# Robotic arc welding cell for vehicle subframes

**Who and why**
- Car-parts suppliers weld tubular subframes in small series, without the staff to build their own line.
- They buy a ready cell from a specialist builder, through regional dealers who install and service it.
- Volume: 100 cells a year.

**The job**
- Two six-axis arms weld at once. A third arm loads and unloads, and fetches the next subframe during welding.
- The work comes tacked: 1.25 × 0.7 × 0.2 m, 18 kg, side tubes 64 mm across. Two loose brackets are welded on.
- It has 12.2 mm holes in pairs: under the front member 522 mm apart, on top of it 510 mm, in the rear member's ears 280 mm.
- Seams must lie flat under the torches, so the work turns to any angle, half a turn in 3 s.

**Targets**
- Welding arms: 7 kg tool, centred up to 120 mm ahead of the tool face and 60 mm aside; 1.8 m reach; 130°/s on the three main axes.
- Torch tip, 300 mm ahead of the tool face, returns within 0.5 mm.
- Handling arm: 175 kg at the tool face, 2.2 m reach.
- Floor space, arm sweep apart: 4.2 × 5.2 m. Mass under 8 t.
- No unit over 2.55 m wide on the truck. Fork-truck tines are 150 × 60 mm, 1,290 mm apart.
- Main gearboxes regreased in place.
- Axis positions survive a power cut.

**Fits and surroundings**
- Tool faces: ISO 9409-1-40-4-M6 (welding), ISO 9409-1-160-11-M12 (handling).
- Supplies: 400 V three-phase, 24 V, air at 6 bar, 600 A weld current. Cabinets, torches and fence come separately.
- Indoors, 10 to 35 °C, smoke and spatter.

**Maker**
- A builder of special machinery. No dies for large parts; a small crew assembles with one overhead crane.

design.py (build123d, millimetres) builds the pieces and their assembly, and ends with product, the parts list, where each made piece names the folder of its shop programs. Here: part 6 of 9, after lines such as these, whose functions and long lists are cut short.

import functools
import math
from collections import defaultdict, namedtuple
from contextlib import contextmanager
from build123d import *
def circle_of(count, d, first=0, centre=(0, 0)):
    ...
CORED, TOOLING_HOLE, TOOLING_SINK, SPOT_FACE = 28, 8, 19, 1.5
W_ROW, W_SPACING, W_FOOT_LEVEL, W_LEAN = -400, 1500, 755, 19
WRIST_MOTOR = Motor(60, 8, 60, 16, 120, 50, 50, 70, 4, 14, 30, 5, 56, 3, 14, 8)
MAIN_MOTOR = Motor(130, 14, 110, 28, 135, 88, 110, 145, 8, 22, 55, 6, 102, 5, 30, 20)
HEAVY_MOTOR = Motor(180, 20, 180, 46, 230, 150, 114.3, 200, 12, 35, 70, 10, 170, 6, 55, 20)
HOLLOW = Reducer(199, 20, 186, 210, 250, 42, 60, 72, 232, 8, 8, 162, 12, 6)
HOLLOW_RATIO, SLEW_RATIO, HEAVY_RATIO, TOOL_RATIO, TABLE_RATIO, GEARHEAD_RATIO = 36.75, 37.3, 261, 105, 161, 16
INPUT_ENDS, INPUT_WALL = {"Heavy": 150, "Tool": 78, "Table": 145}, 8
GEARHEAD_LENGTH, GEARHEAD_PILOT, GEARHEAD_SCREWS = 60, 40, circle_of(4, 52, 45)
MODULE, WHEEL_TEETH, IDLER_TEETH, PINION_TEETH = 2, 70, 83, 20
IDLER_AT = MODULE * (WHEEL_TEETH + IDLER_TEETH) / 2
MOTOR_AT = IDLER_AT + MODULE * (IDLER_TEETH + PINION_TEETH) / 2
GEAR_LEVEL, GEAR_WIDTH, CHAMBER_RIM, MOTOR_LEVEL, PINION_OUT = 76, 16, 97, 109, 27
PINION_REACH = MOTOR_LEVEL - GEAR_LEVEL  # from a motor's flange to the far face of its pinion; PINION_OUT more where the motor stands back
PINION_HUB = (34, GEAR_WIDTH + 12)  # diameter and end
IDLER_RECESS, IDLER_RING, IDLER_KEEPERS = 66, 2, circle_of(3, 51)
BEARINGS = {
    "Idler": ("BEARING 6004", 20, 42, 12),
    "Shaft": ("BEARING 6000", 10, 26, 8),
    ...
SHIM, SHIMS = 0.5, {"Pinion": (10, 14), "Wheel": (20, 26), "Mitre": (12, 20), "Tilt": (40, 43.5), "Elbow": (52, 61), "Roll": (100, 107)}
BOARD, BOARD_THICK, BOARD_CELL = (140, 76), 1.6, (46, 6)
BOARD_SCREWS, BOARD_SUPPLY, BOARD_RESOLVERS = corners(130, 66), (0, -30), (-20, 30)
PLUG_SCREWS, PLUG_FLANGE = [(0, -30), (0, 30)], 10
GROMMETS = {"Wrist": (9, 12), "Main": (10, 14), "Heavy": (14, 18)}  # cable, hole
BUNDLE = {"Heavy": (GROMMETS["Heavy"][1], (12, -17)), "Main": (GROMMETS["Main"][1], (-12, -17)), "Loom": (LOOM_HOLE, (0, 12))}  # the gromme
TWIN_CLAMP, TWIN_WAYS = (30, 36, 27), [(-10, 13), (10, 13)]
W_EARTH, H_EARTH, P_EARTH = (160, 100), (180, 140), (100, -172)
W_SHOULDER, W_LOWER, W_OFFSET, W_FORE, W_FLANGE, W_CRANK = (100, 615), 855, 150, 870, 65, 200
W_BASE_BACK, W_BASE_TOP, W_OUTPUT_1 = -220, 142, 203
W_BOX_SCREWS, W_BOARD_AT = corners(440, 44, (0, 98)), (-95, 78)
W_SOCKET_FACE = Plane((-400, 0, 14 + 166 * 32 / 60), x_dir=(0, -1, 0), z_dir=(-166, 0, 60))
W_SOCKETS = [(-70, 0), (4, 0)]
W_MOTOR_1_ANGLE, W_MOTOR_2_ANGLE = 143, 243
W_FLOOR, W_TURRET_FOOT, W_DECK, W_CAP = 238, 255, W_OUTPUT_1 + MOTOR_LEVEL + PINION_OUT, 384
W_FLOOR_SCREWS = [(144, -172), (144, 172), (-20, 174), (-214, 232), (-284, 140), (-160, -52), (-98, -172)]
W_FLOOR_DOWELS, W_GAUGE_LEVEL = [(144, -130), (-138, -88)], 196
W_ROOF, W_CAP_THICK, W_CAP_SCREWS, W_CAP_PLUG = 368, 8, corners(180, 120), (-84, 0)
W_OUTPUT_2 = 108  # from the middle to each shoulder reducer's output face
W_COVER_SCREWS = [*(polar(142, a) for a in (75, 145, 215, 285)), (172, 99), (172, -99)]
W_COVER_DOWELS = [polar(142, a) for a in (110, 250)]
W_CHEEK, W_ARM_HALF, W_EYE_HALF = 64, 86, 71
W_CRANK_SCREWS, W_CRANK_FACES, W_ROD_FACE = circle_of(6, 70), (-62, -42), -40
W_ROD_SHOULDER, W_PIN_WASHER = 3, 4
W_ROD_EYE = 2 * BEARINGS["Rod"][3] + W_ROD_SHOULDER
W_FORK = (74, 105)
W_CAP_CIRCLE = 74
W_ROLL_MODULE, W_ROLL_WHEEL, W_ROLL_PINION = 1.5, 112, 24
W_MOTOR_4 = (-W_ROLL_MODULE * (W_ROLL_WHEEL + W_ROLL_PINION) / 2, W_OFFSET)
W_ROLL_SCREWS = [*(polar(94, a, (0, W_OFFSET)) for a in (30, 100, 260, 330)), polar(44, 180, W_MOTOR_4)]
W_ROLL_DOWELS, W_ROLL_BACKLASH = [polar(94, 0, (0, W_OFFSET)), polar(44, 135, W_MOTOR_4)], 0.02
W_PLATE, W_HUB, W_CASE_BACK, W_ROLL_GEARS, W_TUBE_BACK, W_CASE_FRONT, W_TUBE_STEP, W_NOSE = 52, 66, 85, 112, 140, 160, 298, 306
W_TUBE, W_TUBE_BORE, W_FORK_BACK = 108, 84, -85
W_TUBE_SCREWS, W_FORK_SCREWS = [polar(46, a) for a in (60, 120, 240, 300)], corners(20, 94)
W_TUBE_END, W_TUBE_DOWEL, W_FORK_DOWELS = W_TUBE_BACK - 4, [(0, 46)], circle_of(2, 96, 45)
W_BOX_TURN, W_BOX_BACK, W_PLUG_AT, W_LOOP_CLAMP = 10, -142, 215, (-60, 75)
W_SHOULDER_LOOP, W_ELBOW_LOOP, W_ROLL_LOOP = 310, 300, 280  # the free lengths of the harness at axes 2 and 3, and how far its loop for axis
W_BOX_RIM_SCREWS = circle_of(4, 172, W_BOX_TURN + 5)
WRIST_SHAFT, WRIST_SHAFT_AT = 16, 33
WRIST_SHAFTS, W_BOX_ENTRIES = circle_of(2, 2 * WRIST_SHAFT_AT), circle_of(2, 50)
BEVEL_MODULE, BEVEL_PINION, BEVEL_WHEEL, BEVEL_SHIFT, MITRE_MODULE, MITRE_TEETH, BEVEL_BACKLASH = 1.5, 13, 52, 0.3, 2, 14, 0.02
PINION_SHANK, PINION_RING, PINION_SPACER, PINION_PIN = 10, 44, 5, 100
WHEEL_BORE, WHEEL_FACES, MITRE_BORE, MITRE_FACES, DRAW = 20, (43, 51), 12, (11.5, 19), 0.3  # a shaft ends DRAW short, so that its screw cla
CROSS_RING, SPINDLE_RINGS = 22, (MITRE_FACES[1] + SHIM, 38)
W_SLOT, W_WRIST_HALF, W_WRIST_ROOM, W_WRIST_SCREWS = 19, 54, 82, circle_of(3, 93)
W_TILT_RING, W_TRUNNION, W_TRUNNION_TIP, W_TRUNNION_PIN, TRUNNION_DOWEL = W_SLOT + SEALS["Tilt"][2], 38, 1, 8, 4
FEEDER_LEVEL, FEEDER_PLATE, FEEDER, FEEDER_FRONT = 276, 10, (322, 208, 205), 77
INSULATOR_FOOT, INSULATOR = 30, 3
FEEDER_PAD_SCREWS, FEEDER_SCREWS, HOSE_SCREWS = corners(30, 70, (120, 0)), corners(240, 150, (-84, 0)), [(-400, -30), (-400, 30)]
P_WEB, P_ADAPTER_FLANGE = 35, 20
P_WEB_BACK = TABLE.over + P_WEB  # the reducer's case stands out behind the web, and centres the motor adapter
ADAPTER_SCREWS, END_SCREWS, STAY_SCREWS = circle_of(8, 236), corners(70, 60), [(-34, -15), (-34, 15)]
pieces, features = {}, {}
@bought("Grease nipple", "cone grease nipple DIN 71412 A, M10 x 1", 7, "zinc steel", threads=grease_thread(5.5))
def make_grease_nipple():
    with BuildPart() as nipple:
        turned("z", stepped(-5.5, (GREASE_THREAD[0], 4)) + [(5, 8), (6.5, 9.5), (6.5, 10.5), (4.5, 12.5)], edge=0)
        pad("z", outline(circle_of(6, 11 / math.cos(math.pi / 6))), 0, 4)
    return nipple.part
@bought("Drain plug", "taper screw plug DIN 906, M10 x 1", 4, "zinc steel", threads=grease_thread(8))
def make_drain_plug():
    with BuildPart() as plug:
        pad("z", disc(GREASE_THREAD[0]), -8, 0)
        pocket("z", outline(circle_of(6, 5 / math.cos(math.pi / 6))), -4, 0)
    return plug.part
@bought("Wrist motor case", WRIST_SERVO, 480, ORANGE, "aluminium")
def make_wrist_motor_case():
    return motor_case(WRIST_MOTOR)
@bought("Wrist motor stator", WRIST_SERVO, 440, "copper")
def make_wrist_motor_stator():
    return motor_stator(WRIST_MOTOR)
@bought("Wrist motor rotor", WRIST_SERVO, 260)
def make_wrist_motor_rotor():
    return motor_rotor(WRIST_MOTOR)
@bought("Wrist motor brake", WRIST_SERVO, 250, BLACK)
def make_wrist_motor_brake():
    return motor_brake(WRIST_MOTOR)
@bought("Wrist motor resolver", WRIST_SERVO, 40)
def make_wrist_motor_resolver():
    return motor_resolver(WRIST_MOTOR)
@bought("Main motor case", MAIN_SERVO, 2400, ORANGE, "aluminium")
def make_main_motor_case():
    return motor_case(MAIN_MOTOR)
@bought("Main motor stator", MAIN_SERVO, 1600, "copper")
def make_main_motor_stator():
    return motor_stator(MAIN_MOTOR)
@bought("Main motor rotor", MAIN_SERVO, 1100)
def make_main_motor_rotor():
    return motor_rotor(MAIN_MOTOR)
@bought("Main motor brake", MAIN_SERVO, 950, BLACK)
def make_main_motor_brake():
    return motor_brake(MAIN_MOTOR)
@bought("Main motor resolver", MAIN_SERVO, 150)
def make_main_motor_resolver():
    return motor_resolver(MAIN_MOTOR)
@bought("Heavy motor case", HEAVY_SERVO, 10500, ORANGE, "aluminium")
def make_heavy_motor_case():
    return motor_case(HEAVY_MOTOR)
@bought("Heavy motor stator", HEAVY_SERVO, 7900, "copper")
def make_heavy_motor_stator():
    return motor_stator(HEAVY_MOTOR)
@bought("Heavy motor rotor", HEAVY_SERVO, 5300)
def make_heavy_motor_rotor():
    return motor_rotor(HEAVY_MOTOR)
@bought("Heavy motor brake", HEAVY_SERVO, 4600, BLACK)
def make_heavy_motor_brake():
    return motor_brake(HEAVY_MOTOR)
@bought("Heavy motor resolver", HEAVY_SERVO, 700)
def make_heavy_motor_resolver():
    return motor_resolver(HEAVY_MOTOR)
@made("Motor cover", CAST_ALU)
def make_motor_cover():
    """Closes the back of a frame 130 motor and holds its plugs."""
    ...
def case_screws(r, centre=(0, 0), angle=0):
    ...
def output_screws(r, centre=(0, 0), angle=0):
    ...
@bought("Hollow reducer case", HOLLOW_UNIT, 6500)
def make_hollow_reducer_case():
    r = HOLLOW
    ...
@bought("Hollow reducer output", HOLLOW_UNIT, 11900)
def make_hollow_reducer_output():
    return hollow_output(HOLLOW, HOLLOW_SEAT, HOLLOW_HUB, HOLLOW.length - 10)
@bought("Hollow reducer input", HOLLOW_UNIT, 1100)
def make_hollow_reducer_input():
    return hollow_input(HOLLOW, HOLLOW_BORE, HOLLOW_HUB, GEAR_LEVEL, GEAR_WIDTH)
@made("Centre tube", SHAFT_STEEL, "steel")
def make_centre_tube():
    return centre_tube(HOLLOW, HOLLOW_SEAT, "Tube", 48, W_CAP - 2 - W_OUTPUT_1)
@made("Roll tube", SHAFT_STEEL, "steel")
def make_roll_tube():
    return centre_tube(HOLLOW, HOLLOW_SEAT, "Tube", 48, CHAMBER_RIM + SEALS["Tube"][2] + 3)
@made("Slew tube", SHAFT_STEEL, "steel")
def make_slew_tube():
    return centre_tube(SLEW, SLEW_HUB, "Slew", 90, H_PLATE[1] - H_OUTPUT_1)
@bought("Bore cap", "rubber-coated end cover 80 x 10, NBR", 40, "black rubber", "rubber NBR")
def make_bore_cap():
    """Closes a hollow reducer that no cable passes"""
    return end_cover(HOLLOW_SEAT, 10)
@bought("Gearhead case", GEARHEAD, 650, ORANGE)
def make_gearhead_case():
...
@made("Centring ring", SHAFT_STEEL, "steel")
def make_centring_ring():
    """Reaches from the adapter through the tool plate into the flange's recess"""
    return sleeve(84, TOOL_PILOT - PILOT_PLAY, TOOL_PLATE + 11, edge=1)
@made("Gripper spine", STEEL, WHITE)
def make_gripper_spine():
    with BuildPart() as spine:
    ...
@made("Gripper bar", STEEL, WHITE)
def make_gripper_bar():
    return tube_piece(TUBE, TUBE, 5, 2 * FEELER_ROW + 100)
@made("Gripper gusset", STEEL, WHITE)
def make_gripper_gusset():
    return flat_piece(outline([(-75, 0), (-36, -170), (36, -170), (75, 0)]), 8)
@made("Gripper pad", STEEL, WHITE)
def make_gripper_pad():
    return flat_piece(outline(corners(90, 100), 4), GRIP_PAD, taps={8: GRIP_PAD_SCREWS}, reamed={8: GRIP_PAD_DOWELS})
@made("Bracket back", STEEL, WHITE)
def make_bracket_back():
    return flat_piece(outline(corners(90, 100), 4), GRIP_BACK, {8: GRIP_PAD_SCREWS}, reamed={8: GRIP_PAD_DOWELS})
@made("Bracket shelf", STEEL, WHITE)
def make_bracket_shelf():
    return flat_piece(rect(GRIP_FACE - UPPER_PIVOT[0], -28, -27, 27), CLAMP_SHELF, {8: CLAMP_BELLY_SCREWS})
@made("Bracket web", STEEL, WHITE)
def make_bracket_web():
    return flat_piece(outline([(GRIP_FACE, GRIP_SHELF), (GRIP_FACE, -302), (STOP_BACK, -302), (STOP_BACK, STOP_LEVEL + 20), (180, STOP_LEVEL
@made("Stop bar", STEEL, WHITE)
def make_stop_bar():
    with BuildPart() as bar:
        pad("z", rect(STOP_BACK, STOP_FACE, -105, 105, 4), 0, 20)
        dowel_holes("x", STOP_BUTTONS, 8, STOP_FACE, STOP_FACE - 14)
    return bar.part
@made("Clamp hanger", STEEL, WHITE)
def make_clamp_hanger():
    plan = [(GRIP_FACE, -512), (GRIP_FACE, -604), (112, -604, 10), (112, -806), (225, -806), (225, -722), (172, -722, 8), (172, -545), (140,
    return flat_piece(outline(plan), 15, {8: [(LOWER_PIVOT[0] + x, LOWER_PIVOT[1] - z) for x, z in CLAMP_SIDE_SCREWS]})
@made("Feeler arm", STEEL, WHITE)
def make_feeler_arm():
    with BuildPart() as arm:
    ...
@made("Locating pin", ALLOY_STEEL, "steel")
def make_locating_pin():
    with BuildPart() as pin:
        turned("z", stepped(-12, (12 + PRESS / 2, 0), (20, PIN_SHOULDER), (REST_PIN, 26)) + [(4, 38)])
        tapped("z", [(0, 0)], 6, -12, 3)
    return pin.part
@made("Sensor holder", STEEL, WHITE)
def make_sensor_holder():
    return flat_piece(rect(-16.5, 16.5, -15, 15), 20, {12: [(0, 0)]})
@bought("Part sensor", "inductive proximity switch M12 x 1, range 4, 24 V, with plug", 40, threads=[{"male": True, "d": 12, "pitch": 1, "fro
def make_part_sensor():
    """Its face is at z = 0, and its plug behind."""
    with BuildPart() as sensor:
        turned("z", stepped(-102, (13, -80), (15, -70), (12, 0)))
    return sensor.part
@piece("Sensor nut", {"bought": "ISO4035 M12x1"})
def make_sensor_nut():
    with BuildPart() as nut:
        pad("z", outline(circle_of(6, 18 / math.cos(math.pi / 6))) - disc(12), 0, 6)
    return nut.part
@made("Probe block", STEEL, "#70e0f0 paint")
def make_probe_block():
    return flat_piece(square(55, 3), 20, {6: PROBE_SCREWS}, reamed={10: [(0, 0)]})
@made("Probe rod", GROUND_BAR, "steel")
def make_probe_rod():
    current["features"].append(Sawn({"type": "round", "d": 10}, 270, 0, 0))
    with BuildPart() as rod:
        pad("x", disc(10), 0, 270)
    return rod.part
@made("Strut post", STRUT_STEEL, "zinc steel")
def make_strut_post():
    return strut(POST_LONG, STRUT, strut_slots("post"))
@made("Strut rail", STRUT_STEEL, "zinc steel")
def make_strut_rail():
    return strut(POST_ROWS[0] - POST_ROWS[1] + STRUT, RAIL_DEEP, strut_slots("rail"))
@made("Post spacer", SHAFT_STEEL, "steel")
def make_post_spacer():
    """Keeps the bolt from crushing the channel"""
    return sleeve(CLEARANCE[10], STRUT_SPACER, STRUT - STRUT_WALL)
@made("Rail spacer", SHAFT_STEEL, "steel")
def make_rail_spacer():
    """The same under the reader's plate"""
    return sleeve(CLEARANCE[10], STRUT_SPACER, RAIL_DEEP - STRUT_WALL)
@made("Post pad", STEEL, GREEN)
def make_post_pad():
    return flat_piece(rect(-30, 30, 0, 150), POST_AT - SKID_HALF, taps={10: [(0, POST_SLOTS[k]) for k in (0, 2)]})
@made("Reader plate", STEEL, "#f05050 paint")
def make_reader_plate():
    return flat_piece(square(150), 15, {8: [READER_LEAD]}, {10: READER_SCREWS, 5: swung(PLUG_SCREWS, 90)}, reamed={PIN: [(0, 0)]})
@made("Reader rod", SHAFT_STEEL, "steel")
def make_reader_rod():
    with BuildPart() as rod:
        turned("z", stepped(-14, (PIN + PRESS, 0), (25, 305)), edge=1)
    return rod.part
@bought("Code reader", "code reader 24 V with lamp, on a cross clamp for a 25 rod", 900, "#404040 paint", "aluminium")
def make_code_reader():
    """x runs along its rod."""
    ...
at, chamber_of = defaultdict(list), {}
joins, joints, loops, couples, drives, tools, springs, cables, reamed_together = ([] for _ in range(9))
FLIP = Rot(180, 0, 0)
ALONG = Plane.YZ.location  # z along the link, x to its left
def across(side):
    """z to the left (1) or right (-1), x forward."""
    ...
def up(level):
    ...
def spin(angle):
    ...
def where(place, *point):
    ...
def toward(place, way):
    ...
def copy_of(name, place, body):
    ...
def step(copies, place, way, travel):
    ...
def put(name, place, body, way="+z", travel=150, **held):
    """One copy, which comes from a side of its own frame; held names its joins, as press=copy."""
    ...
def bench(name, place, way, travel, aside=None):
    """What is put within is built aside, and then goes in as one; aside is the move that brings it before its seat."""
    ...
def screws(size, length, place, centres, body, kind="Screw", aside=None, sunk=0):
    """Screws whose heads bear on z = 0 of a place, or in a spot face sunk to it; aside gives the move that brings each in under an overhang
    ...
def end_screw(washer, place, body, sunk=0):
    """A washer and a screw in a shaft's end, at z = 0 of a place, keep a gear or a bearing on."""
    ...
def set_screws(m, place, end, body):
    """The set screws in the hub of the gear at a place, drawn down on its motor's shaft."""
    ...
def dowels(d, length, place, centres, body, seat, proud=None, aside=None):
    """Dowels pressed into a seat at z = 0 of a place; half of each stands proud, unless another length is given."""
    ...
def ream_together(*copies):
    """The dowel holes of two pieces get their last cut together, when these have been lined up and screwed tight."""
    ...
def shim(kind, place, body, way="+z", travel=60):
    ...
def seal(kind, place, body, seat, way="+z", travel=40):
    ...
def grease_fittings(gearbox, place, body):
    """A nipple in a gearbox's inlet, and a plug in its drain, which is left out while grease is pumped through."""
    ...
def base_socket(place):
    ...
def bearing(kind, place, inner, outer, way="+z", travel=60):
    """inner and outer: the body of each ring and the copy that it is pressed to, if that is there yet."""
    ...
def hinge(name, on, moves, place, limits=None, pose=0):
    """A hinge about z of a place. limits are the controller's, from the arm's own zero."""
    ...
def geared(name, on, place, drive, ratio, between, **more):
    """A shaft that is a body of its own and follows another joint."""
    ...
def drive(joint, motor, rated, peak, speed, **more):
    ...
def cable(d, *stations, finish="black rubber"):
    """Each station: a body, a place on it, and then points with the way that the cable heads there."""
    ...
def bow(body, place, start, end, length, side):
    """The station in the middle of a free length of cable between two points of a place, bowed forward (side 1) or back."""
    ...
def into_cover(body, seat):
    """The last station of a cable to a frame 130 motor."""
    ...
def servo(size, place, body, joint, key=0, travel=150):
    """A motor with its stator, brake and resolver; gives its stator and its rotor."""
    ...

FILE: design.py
def fasten_motor(m, place, body, cover=None):
    screws(m.screw, {4: 16, 8: 25, 12: 40}[m.screw], place * up(-m.thick) * FLIP, circle_of(4, m.bolts, 45), body)
    if cover:
        back = place * up(-m.length) * FLIP
        name, entry = {WRIST_MOTOR: ("Wrist grommet", Pos(0, -60, 16) * across(-1)), MAIN_MOTOR: ("Main grommet", Pos(49, 0, 14) * ALONG), HEAVY_MOTOR: ("Heavy grommet", Pos(77, 0, 12) * ALONG)}[m]
        with bench(f"{cover} {len(at[cover]) + 1}", back, "+z", 40):
            put(name, back * entry, body, travel=20, press=put(cover, back, body))
        screws(m.lid_screw, 35, back * up(35 - 2 * m.lid_screw), circle_of(4, m.lid, 45), body)


def earth(place, *run):
    """An earth screw of its own, and the lead to it from a socket's earth contact"""
    put("Earth lug", place, "skid", travel=20)
    screws(6, 12, place * up(1), [(0, 0)], "skid")
    cable(4, *run, ("skid", place, (32, 0, 5), "-x", (18, 0, 3), "-x"), finish="green plastic")


def hollow_reducer(joint, place, output_place, fixed, moving, centre="Bore cap", through_bolts=True):
    """A hollow reducer with the cap or tube in its centre, its wheel and its idler, fitted from the chamber's side; gives the idler."""
    case = copy_of("Hollow reducer case", place, fixed)
    output = copy_of("Hollow reducer output", output_place, moving)
    shaft = copy_of("Hollow reducer input", place, f"{joint} input")
    with bench(f"{joint} reducer", place, "+z", 120):
        step([case, output, shaft], place, "+z", 120)
        wheel = put("Input wheel", place * up(GEAR_LEVEL), f"{joint} input", travel=40, press=shaft)  # a sleeve through the output's bore backs the input meanwhile
        put(centre, output_place, moving, "-z", 200, press=output)
    screws(HOLLOW.case_screw, 30, place * up(HOLLOW.over), case_screws(HOLLOW), fixed)
    if through_bolts:
        screws(HOLLOW.out_screw, 80, output_place * up(HOLLOW.length - 10), output_screws(HOLLOW), moving)
    post = place * Pos(IDLER_AT, 0, GEAR_LEVEL)
    pin = put("Idler pin", post * up(-4), fixed, travel=50, press=chamber_of[joint])
    with bench(f"{joint} idler", post, "+z", 40):
        idler = put("Idler gear", post, f"{joint} idler")
        bearing("Idler", post * up(IDLER_RING), (fixed, pin), (f"{joint} idler", idler), "-z")
        for keeper in IDLER_KEEPERS:
            end_screw("Small washer", post * Pos(*keeper, IDLER_RING) * FLIP, f"{joint} idler")
    end_screw("End washer", post * up(14), fixed)
    geared(f"{joint} input", fixed, place * up(50), joint, -HOLLOW_RATIO, [shaft, output], unit=True)
    geared(f"{joint} idler", fixed, post * up(8), f"{joint} input", -WHEEL_TEETH / IDLER_TEETH, [idler, wheel])
    return idler


def train_motor(joint, place, fixed, idler, beside=False, out=0, turn=0):
    """The motor of a gear train: on the cover's side, or beside the reducer; gives its place and its working pair."""
    mesh = place * Pos(MOTOR_AT, 0, GEAR_LEVEL + GEAR_WIDTH / 2)
    seat = mesh * (Pos() if beside else FLIP) * up(GEAR_WIDTH / 2 - PINION_REACH - out) * spin(turn)
    key = 180 / PINION_TEETH - turn
    with bench(f"{joint} motor", seat, "-z", 300 if beside else 120):
        motor = servo("Main", seat, fixed, joint, key)
        on_shaft = seat * spin(key) * up(PINION_REACH + out) * FLIP
        gear = put("Motor pinion", on_shaft, f"{joint} rotor", "-z", 60, press=motor[1])
        set_screws(MAIN_MOTOR, on_shaft, PINION_HUB[1], f"{joint} rotor")
    fasten_motor(MAIN_MOTOR, seat, fixed, "Motor cover")
    geared(f"{joint} rotor", fixed, mesh, f"{joint} idler", -IDLER_TEETH / PINION_TEETH, [gear, idler])
    return seat, motor


@contextmanager
def wrist_drive(joint, place, fixed, output_body, key=0, cover=None):
    """A frame 60 motor on its gearhead, built aside with what is put within; gives the working pair and the gearhead's output."""
    case = copy_of("Gearhead case", place, fixed)
    output = copy_of("Gearhead output", place * spin(key), output_body)
    sun = copy_of("Gearhead input", place, f"{joint} rotor")
    with bench(f"{joint} motor", place, "-z", 200):
        step([case, output, sun], place, "-z", 80)
        motor = servo("Wrist", place * up(-GEARHEAD_LENGTH), fixed, joint)
        fasten_motor(WRIST_MOTOR, place * up(-GEARHEAD_LENGTH), fixed, cover)
        yield motor, output
    joins.append([sun, motor[1], "press"])
    geared(f"{joint} rotor", fixed, place * up(-GEARHEAD_LENGTH), output_body, GEARHEAD_RATIO, [sun, output], unit=True)

def welding_arm(arm, foot, yaw, slope):
    turret, lower, crank, rod, upper, fore, tilt, flange = (f"{arm} {link}" for link in ("turret", "lower arm", "crank", "rod", "upper arm", "forearm", "wrist", "flange"))
    a1, a2, a3, a4, a5, a6 = (f"{arm} axis {k}" for k in range(1, 7))
    bend = 90 - slope
    wound = bend * BEVEL_WHEEL / BEVEL_PINION
    swing = foot * spin(yaw)
    shoulder = swing * Pos(W_SHOULDER[0], 0, W_SHOULDER[1])
    boom, lever = shoulder * Rot(0, W_LEAN, 0), shoulder * Rot(0, slope, 0)
    elbow = boom * up(W_LOWER) * Rot(0, slope - W_LEAN, 0)
    tube = elbow * up(W_OFFSET) * ALONG
    wrist = elbow * Pos(W_FORE, 0, W_OFFSET)
    hand = wrist * Rot(0, bend, 0)
    link = lever * Pos(-W_CRANK, W_ROD_FACE, 0) * Rot(0, W_LEAN - slope, 0)
    hinge(a1, "skid", turret, foot * up(W_OUTPUT_1 + 40), (-180, 180), yaw)
    hinge(a2, turret, lower, shoulder * across(1) * up(150), (-100, 110), W_LEAN)
    # Axis 3 is driven at the crank; the controller also keeps the sum of axes 2 and 3 where the crank clears the turret, which a range can't say
    hinge(a3, lower, upper, elbow * across(1), (-60, 65), slope - W_LEAN)
    hinge(a4, upper, fore, tube * up(220), (-185, 185))
    hinge(a5, fore, tilt, wrist * across(1), (-115, 115), bend)
    hinge(a6, tilt, flange, hand * ALONG * up(40), (-400, 400))
    hinge(crank, turret, crank, shoulder * across(1) * up(-150))
    hinge(rod, crank, rod, link * across(1) * up(15))
    loops.append({"between": [rod, upper], "at": where(link, 0, 15, W_LOWER), "axis": toward(link, "+y")})

    # Base and axis 1
    train = swing * up(W_OUTPUT_1) * spin(W_MOTOR_1_ANGLE)
    with bench(f"{arm} gearbox", swing, "+z", 300):
        chamber_of[a1] = put("Turret floor", swing, turret)
        idler = hollow_reducer(a1, train, foot * up(W_OUTPUT_1), turret, "skid", "Centre tube", through_bolts=False)
        dowels(10, 28, swing * up(W_TURRET_FOOT), W_FLOOR_DOWELS, turret, chamber_of[a1])
        with bench(turret, swing, "+z", 200):
            chamber_of[a2] = chamber_of[crank] = put("Welder turret", swing, turret)
            seal("Tube", swing * up(W_ROOF), turret, chamber_of[a2], "-z", 130)
        screws(10, 35, swing * up(W_FLOOR + SPOT_FACE) * FLIP, [(x, -y) for x, y in W_FLOOR_SCREWS], turret, sunk=SPOT_FACE)
        ream_together(chamber_of[a1], chamber_of[a2])
        grease_fittings("Welder 1", swing, turret)
        with bench(f"{arm} base", foot, "-z", 100):
            base = put("Welder base", foot, "skid")
            put("Zero pin", foot * Pos(228, 0, W_BASE_TOP), "skid", press=base)
        screws(HOLLOW.out_screw, 80, foot * up(W_OUTPUT_1 - 60) * FLIP, output_screws(HOLLOW, angle=30), "skid")
    seat_1, motor = train_motor(a1, train, turret, idler, out=PINION_OUT, turn=180)
    drive(a1, motor, 900, 1900, 150)
    put("Turret cap", swing * up(W_CAP), turret, travel=420)
    screws(6, 20, swing * up(W_CAP + W_CAP_THICK), W_CAP_SCREWS, turret)
    put("Harness plug", swing * Pos(*W_CAP_PLUG, W_CAP + W_CAP_THICK), turret)
    screws(5, 16, swing * Pos(*W_CAP_PLUG, W_CAP + W_CAP_THICK + PLUG_FLANGE), PLUG_SCREWS, turret)

    # Lower arm, crank, axes 2 and 3
    hub_place = lever * across(1) * up(-W_OUTPUT_2)
    with bench(f"{arm} boom", boom, "+z", 400):
        beam = put("Welder lower arm", boom, lower)
        ring, _ = bearing("Ring", hub_place * up(24), (crank, None), (lower, beam), "-z")
        put("Crank hub", hub_place, crank, "-z", press=ring)
        web = put("Crank", lever * across(1) * up(W_CRANK_FACES[0]), crank, "-x", 300)
        screws(10, 50, hub_place * up(14) * FLIP, W_CRANK_SCREWS, crank)
        low_pin = put("Rod pin", link * across(1) * up(-2), crank, travel=40, press=web)
    seats = []
    for hand_side, joint, driven, carried, frame in ((1, a2, a2, lower, boom), (-1, crank, a3, crank, lever)):
        train = shoulder * across(hand_side) * up(W_OUTPUT_2) * spin(-hand_side * W_MOTOR_2_ANGLE)
        output = frame * across(hand_side) * up(W_OUTPUT_2)
        idler = hollow_reducer(joint, train, output, turret, carried)
        dowels(5, 16, train * up(CHAMBER_RIM), W_COVER_DOWELS, turret, chamber_of[joint], 6)
        ream_together(put("Shoulder cover", train, turret), chamber_of[joint])
        screws(6, 20, train * up(CHAMBER_RIM + 8), W_COVER_SCREWS, turret)
        screws(6, 12, train * up(140), circle_of(3, 136, 60), turret)
        seat, motor = train_motor(joint, train, turret, idler, turn=-90 * hand_side)
        seats.append(seat)
        if driven == a2:
            drive(a2, motor, 900, 1900, 150)
        else:
            drive(a3, motor, 600, 860, 150, **{"with": a2})  # the current is limited to what the rod's pins bear

    # Upper arm, axes 4 to 6
    roll, shaft_5, shaft_6, cross = f"{a4} pinion", f"{a5} shaft", f"{a6} shaft", f"{a6} cross shaft"
    with bench(f"{arm} upper", boom, "+z", 300):
        housing = put("Elbow housing", elbow, upper)
        put("Harness plug", elbow * Pos(W_PLUG_AT, 0, 84) * FLIP, upper)
        screws(5, 16, elbow * Pos(W_PLUG_AT, 0, 84 - PLUG_FLANGE) * FLIP, PLUG_SCREWS, upper)
        rings = [bearing("Ring", tube * up(level), (fore, None), (upper, housing), way, 90)[0] for level, way in ((W_TUBE_BACK, "-z"), (W_TUBE_STEP - 13, "+z"))]
        seal("Forearm", tube * up(W_TUBE_STEP + 1), upper, housing)
        forearm = put("Welder forearm", tube, fore, travel=200, press=rings)
        seat_4 = tube * Pos(W_MOTOR_4[0], 0, W_CASE_FRONT) * FLIP
        with wrist_drive(a4, seat_4, upper, roll, 180 / W_ROLL_PINION, "Roll motor cover") as (motor, output):
            small = put("Roll pinion", seat_4 * spin(180 / W_ROLL_PINION), roll, travel=40, clamp=output)
        drive(a4, motor, 60, 110, 360)  # the current is limited to what the pinion's teeth bear
        screws(5, 20, seat_4 * up(12), GEARHEAD_SCREWS, upper)
        dowels(4, 10, tube * up(W_TUBE_END) * Rot(0, 180, 0), W_TUBE_DOWEL, fore, forearm)
        shim("Roll", tube * up(W_TUBE_BACK - SHIM), fore, "-z")
        wheel = put("Roll wheel", tube, fore, "-z", 100)
        geared(roll, upper, seat_4 * FLIP, a4, -W_ROLL_WHEEL / W_ROLL_PINION, [small, wheel])
        _, ring = bearing("Shaft", seat_4 * up(W_CASE_FRONT - W_CASE_BACK), (roll, small), (upper, None))
        lid = elbow * ALONG * up(W_CASE_BACK)
        dowels(5, 16, lid * FLIP, [(x, -y) for x, y in W_ROLL_DOWELS], upper, housing)
        cover = put("Roll gear cover", lid, upper, "-z", 40, press=ring)
        screws(5, 20, lid * up(-9) * FLIP, [(x, -y) for x, y in W_ROLL_SCREWS], upper)
        ream_together(cover, housing)
        seal("Forearm", tube * up(W_CASE_BACK - 4) * FLIP, upper, cover)
        dowels(4, 10, tube * up(W_HUB) * Rot(0, 180, 0), W_TUBE_DOWEL, fore, wheel)
        dowels(5, 16, tube * up(W_FORE + W_FORK_BACK), W_FORK_DOWELS, fore, forearm)
        pinions, bars = [], []
        with bench(f"{arm} fork", tube, "+z", 800):
            fork = put("Wrist fork", wrist, fore)
            for shaft, centre in zip((shaft_5, shaft_6), WRIST_SHAFTS):
                line = tube * Pos(*centre) * spin(0 if shaft == shaft_6 else 180 + wound)
                apex, behind = line * up(W_FORE) * FLIP, PINION_RING + BEARINGS["Pinion"][3]
                with bench(shaft, apex, "+z", 100):
                    pinions.append(put("Bevel pinion", apex, shaft))
                    shim("Pinion", apex * up(PINION_RING - SHIM), shaft, travel=80)
                    bearing("Pinion", apex * up(PINION_RING), (shaft, pinions[-1]), (fore, fork), travel=80)
                put("Pinion gland", apex * up(behind), fore, travel=60, press=fork)
                put("Pinion spacer", apex * up(behind), shaft, travel=60)
                bars.append(put("Wrist shaft", line, shaft, "-z", 60, glue=pinions[-1]))
                dowels(3, 16, apex * up(PINION_PIN) * across(-1), [(0, 0)], shaft, bars[-1])
        screws(6, 35, tube * up(W_FORE - 70), W_FORK_SCREWS, fore)
        # The shafts' ends now stand out behind the wheel: the gearheads slide on in plain view, and their collars are drawn shut through the plate's rim
        with bench(f"{arm} wrist motors", tube, "-z", 120):
            ream_together(put("Motor plate", tube, fore), wheel)
            for joint, shaft, centre, bar, rating in zip((a5, a6), (shaft_5, shaft_6), WRIST_SHAFTS, bars, ((15, 30, 360), (7, 14, 450))):
                seat = tube * Pos(*centre, W_PLATE) * spin(0 if joint == a6 else 180)
                with wrist_drive(joint, seat, fore, shaft, 180) as (motor, output):
                    joins.append([output, bar, "clamp"])
                screws(5, 16, seat * up(8), GEARHEAD_SCREWS, fore)
                drive(joint, motor, *rating, **({"with": a5} if joint == a6 else {}))  # the current is limited to 350 MPa at the roots of the bevel teeth
        screws(5, 100, tube * up(W_PLATE) * FLIP, W_TUBE_SCREWS, fore)
        box = put("Motor box", tube, fore, "-z", 220)
        screws(5, 20, tube * up(W_PLATE - 8) * FLIP, [(x, -y) for x, y in W_BOX_RIM_SCREWS], fore)
        for entry in W_BOX_ENTRIES:
            put("Wrist grommet", tube * Pos(*entry, W_BOX_BACK - 9), fore, "-z", 20, press=box)
        left, right = wrist * across(1), wrist * across(-1)
        for place in (left, right):
            seal("Tilt", place * up(W_TILT_RING) * FLIP, fore, fork, "-z")
        nose = hand * ALONG * spin(180 / MITRE_TEETH - bend)
        with bench(f"{arm} hand", wrist, "-z", 120):
            block = put("Tilt housing", hand, tilt)
            ring, _ = bearing("Flange", nose * up(SPINDLE_RINGS[1]), (flange, None), (tilt, block))
            seal("Flange", nose * up(46.5), tilt, block)
            spindle = put("Welder flange", nose, flange, travel=60, press=ring)
            put("Flange spacer", nose * up(SPINDLE_RINGS[0] + BEARINGS["Flange"][3]), flange, "-z", 80)
            bearing("Flange", nose * up(SPINDLE_RINGS[0]), (flange, spindle), (tilt, block), "-z")
            shim("Mitre", nose * up(MITRE_FACES[1]), flange, "-z")
            last = put("Mitre gear", nose, flange, "-z", 60, press=spindle)
            end_screw("Small washer", nose * up(MITRE_FACES[0]) * FLIP, flange, 45)
            put("Spindle cap", nose * up(-28.5), tilt, "-z", 20, press=block)
        driven_side, collar = hand * across(1) * spin(180), W_TILT_RING + BEARINGS["Tilt"][3]
        with bench(f"{arm} trunnion", left, "+z", 60):
            stub = put("Drive trunnion", driven_side, tilt, press=block)
            shim("Tilt", left * up(collar), tilt, "-z")
            bearing("Tilt", left * up(W_TILT_RING), (tilt, stub), (fore, fork), "-z")
        shim("Wheel", left * up(WHEEL_FACES[0] - SHIM), tilt)
        crown_5 = put("Bevel wheel", driven_side * up(WRIST_SHAFT_AT), tilt, travel=40, press=stub)
        end_screw("End washer", driven_side * up(WHEEL_FACES[1]), tilt)
        with bench(f"{arm} cross", right, "+z", 60):
            shell = put("Hollow trunnion", hand * across(-1), tilt, press=block)
            shim("Tilt", right * up(collar), tilt, "-z")
            bearing("Tilt", right * up(W_TILT_RING), (tilt, shell), (fore, fork), "-z")
            ring, _ = bearing("Cross", right * up(CROSS_RING), (cross, None), (tilt, shell))
            put("Cross gland", right * up(CROSS_RING + BEARINGS["Cross"][3]), tilt, travel=20, press=shell)
            pin = put("Cross shaft", right * spin(180), cross, travel=40, press=ring)
            put("Cross spacer", right * up(MITRE_FACES[1] + SHIM), cross, "-z", 20)
            shim("Mitre", right * up(MITRE_FACES[1]), cross, "-z")
            mitre = put("Mitre gear", right * spin(180), cross, "-z", 30, press=pin)
            end_screw("Small washer", right * up(MITRE_FACES[0]) * FLIP, cross)
        for side, trunnion in ((1, stub), (-1, shell)):
            for turn in (0, 180):
                put(f"Dowel {TRUNNION_DOWEL}x10", hand * Rot(0, turn, 0) * Pos(0, side * W_TRUNNION_PIN, MITRE_ROOM[0] / 2), tilt, travel=15, press=[block, trunnion])
        shim("Wheel", right * up(WHEEL_FACES[0] - SHIM), cross)
        crown_6 = put("Bevel wheel", right * spin(180) * up(WRIST_SHAFT_AT), cross, travel=40, press=pin)
        end_screw("End washer", right * up(WHEEL_FACES[1]), cross)
        for place in (left, right):
            put("Wrist cap", place * up(W_WRIST_HALF), fore, travel=30)
            screws(4, 10, place * up(W_WRIST_HALF + 2), W_WRIST_SCREWS, fore)
    geared(shaft_5, fore, tube * Pos(*WRIST_SHAFTS[0], W_FORE - 50), a5, BEVEL_WHEEL / BEVEL_PINION, [pinions[0], crown_5])
    geared(cross, tilt, right * up(27), a6, -1, [mitre, last])
    geared(shaft_6, fore, tube * Pos(*WRIST_SHAFTS[1], W_FORE - 50), cross, BEVEL_WHEEL / BEVEL_PINION, [pinions[1], crown_6])
    tools.append({"on": spindle, "at": where(hand, W_FLANGE, 0, 0), "payload_kg": 7})

    # Elbow and rod
    axle = put("Elbow shaft", elbow * across(1), lower, travel=230, press=beam)
    for place in (elbow * across(1), elbow * across(-1)):
        put("Elbow spacer", place * up(W_EYE_HALF), lower, travel=60)
        seal("Elbow", place * up(W_FORK[0]), upper, housing)
        bearing("Elbow", place * up(W_EYE_HALF + 13), (lower, axle), (upper, housing))
        shim("Elbow", place * up(W_FORK[1] - 3), upper)
        put("Elbow cap", place * up(W_FORK[1]), upper, travel=30)
        screws(5, 20, place * up(W_FORK[1] + 10), circle_of(3, W_CAP_CIRCLE), upper)
    eyes = [link * up(level) * across(1) for level in (0, W_LOWER)]
    top_pin = put("Rod pin", eyes[1] * up(-2), upper, travel=40, press=housing)
    with bench(f"{arm} link", link, "+y", 40, [500 * v for v in toward(swing, "-x")]):
        bar = put("Parallel rod", link, rod)
        for eye, holder in zip(eyes, ((crank, low_pin), (upper, top_pin))):
            bearing("Rod", eye, holder, (rod, bar), "-z")
            put("Rod spacer", eye * up(BEARINGS["Rod"][3]), holder[0], travel=40)
            bearing("Rod", eye * up(W_ROD_EYE) * FLIP, holder, (rod, bar), "-z")
    for eye, body in zip(eyes, (crank, upper)):
        put("Pin washer", eye * up(W_ROD_EYE), body, travel=20)
        screws(8, 80, eye * up(W_ROD_EYE + W_PIN_WASHER), [(0, 0)], body)
    put("Pin washer", eyes[0] * up(-22) * FLIP, crank, travel=26)
    pieces["Nut M8"] = {"bought": "ISO4032 M8"}
    put("Nut M8", eyes[0] * up(-26) * FLIP, crank, travel=20)

    # Feeder, board and sockets
    shelf = elbow * up(FEEDER_LEVEL)
    with bench(f"{arm} feeder", shelf, "+z", 100):
        put("Feeder plate", shelf, upper)
        put("Wire feeder", shelf * up(FEEDER_PLATE + INSULATOR), upper)
        screws(8, 25, shelf * FLIP, FEEDER_SCREWS, upper)
        put("Hose holder", shelf * up(FEEDER_PLATE), upper)
        screws(8, 25, shelf * up(FEEDER_PLATE + 8 - SPOT_FACE), HOSE_SCREWS, upper, sunk=SPOT_FACE)
        put("Twin clamp", shelf * Pos(*W_LOOP_CLAMP) * FLIP, upper)
        screws(6, 35, shelf * Pos(*W_LOOP_CLAMP, -TWIN_CLAMP[2]) * FLIP, [(0, 0)], upper)
    screws(8, 25, shelf * up(FEEDER_PLATE), sorted(FEEDER_PAD_SCREWS), upper, aside=lambda x, y: (300, 0, 0))
    panel = foot * Pos(W_BASE_BACK, *W_BOARD_AT) * spin(180) * ALONG
    put("Measurement board", panel, "skid")
    screws(3, 8, panel * up(BOARD_THICK), BOARD_SCREWS, "skid")
    earth(foot * Pos(W_BASE_BACK + 8, *W_EARTH) * spin(180) * ALONG, ("skid", foot * W_SOCKET_FACE.location * Pos(*W_SOCKETS[0]), (-9, 0, 0), "-z", (-9, 0, -20), "-z"), ("skid", foot, (-260, 95, 98), "+x"))
    put("Connector box", foot, "skid", "-x")
    screws(6, 20, foot * Pos(W_BASE_BACK - 10, 0, 0) * spin(180) * ALONG, W_BOX_SCREWS, "skid")
    for centre in W_SOCKETS:
        base_socket(foot * W_SOCKET_FACE.location * Pos(*centre))

    # Harness
    face, main, thin = foot * W_SOCKET_FACE.location, GROMMETS["Main"][0], GROMMETS["Wrist"][0]
    cable(18, ("skid", face, (*W_SOCKETS[0], 0), "-z", (*W_SOCKETS[0], -20), "-z"), ("skid", foot, (-210, 65, 66), "+x", (-65, 4, 62), "+x", (12, 4, 140), "+z"),
          (turret, swing, (13, 2, 380), "+z", (14, 2, 425), "+z", (-41, 2, 480), "-x", (-95, 2, 423), "-z"))
    cable(8, ("skid", face, (*W_SOCKETS[1], 0), "-z", (*W_SOCKETS[1], -20), "-z"), ("skid", panel, (*BOARD_SUPPLY, 50), "-z", (*BOARD_SUPPLY, BOARD_THICK), "-z"))
    cable(10, ("skid", panel, (*BOARD_RESOLVERS, BOARD_THICK), "+z", (*BOARD_RESOLVERS, 20), "+z"), ("skid", foot, (-290, -25, 94), "+y", (-240, 25, 80), "+x", (-190, 25, 75), "+x", (-76, -12, 72), "+x", (-8, -8, 140), "+z"),
          (turret, swing, (-10, 8, 380), "+z", (-10, 8, 423), "+z", (-42, 8, 455), "-x", (-74, 8, 423), "-z"))
    cable(main, (turret, swing, (-90, 17, 423), "+z", (-95, 60, 485), (-0.3, 1, 0.2)), into_cover(turret, seat_1))
    for hand_side, seat in zip((1, -1), seats):
        cable(main, (turret, swing, (-94, hand_side * 23, 412), (0, hand_side, 0), (-100, hand_side * 110, 412), (0, hand_side, 0), (-104, hand_side * 230, 425), (0, hand_side, 0)),
              (turret, seat, (100, 0, -115), "-z"), into_cover(turret, seat))
    rise, mouth, window, plug = (100, 30, 490), (50, 30, 150), (72, 30, 766), (W_PLUG_AT, 12, 10)
    cable(14, (turret, swing, (-64, 16, 410), (1, 0.5, 0), (-10, 30, 410), "+x", (30, 30, 410), "+x", rise, "+z"),
          bow(lower, boom, where(boom.inverse() * swing, *rise), mouth, W_SHOULDER_LOOP, -1), (lower, boom, mouth, "+z", (25, 30, 600), "+z", (20, 30, 715), "+z", window, "+x"),
          bow(lower, boom, window, where(boom.inverse() * elbow, *plug), W_ELBOW_LOOP, 1), (upper, elbow, plug, "+z", (W_PLUG_AT, 12, 50), "+z"))
    cable(thin, (upper, elbow, (W_PLUG_AT + 20, -10, 62), "+x", (290, -50, 42), (1, -1, 0), (328, -86, 40), (1, -0.6, 0), (356, W_MOTOR_4[0], 74), "+z", (356, W_MOTOR_4[0], 126), "+z",
                 (348, W_MOTOR_4[0] + 8, 155), (-1, 1, 1.7)))
    cable(6, (upper, elbow, (W_PLUG_AT - 20, -12, 60), "-x", (122, -14, 24), "-x", (68, -55, 52), (-0.1, -1, 0.6), (66, -110, 150), "+z", (15, -72, 235), (-0.7, 0.6, 0.6),
              (-20, -40, FEEDER_LEVEL - 2), "+z", (-20, -40, FEEDER_LEVEL + FEEDER_PLATE + INSULATOR), "+z"))
    # The torsion cables of axes 5 and 6 are clamped under the feeder plate; the free loop from there to the motor box takes the turn of axis 4
    for (aside, drop), entry in zip(TWIN_WAYS, W_BOX_ENTRIES[::-1]):
        s, (x, y), z = aside / 2, (W_LOOP_CLAMP[0], W_LOOP_CLAMP[1] + aside), FEEDER_LEVEL - drop
        cable(thin, (upper, elbow, (W_PLUG_AT - 20, 10 + s, 58), "-x", (122, 12 + s, 26), "-x", (66 + s, 58, 50), (-0.1, 1, 0.6), (56 + s, 112, 150), "+z", (x + 30, y, z), "-x", (x - 30, y, z), "-x",
                     (x - W_ROLL_LOOP, y, z - drop), (-1, 0, -0.05), (x - W_ROLL_LOOP - 65, (y + entry[0]) / 2, (z - drop + W_OFFSET) / 2), (0, entry[0] - y, W_OFFSET - z)),
              (fore, tube, (*entry, x - W_ROLL_LOOP), "+z", (*entry, W_PLATE - GEARHEAD_LENGTH - WRIST_MOTOR.length - WRIST_MOTOR.plug_high), "+z"))


def coaxial_drive(joint, kind, r, size, place, fixed, moving, motor_level, cover, turn=0):
    """A reducer and the motor behind it; z of the place runs from the output face to the motor."""
    m = HEAVY_MOTOR if size == "Heavy" else MAIN_MOTOR
    seat = place * up(motor_level) * FLIP * spin(turn)
    parts = [copy_of(f"{kind} reducer {part}", frame, body) for part, frame, body in (("case", place, fixed), ("output", moving[1], moving[0]), ("input", place * spin(-turn), f"{joint} rotor"))]
    step(parts[:2], place, "-z", r.length)
    screws(r.case_screw, {6: 35, 10: 35, 12: 50}[r.case_screw], place * up(r.under) * FLIP, case_screws(r), fixed)
    if kind == "Table":
        put("Motor adapter", place, fixed)
        screws(10, 35, place * up(P_WEB_BACK + P_ADAPTER_FLANGE), ADAPTER_SCREWS, fixed)
        grease_fittings("Positioner", place, fixed)
    with bench(f"{joint} motor", seat, "-z", 200):  # the reducer's input gear comes loose, and goes in on the motor's shaft
        motor = servo(size, seat, fixed, joint)
        step(parts[2:], seat, "+z", m.reach + 10)
        set_screws(m, place * spin(-turn), INPUT_ENDS[kind], f"{joint} rotor")
    joins.append([parts[2], motor[1], "press"])
    fasten_motor(m, seat, fixed, cover)
    geared(f"{joint} rotor", fixed, place * up(motor_level), joint, {"Heavy": HEAVY_RATIO, "Tool": TOOL_RATIO, "Table": TABLE_RATIO}[kind], [parts[2], parts[1]], unit=True)
    return seat, motor


def bundle_grommets(place, body, wall):
    for kind, (_, centre) in BUNDLE.items():
        put(f"{kind} grommet", place * Pos(*centre), body, travel=30, press=wall)


def into_heavy_cover(body, seat):
    level = -HEAVY_MOTOR.length - 12
    return body, seat, (95, 0, level), "-x", (HEAVY_MOTOR.plug_at, 0, level), "-x"
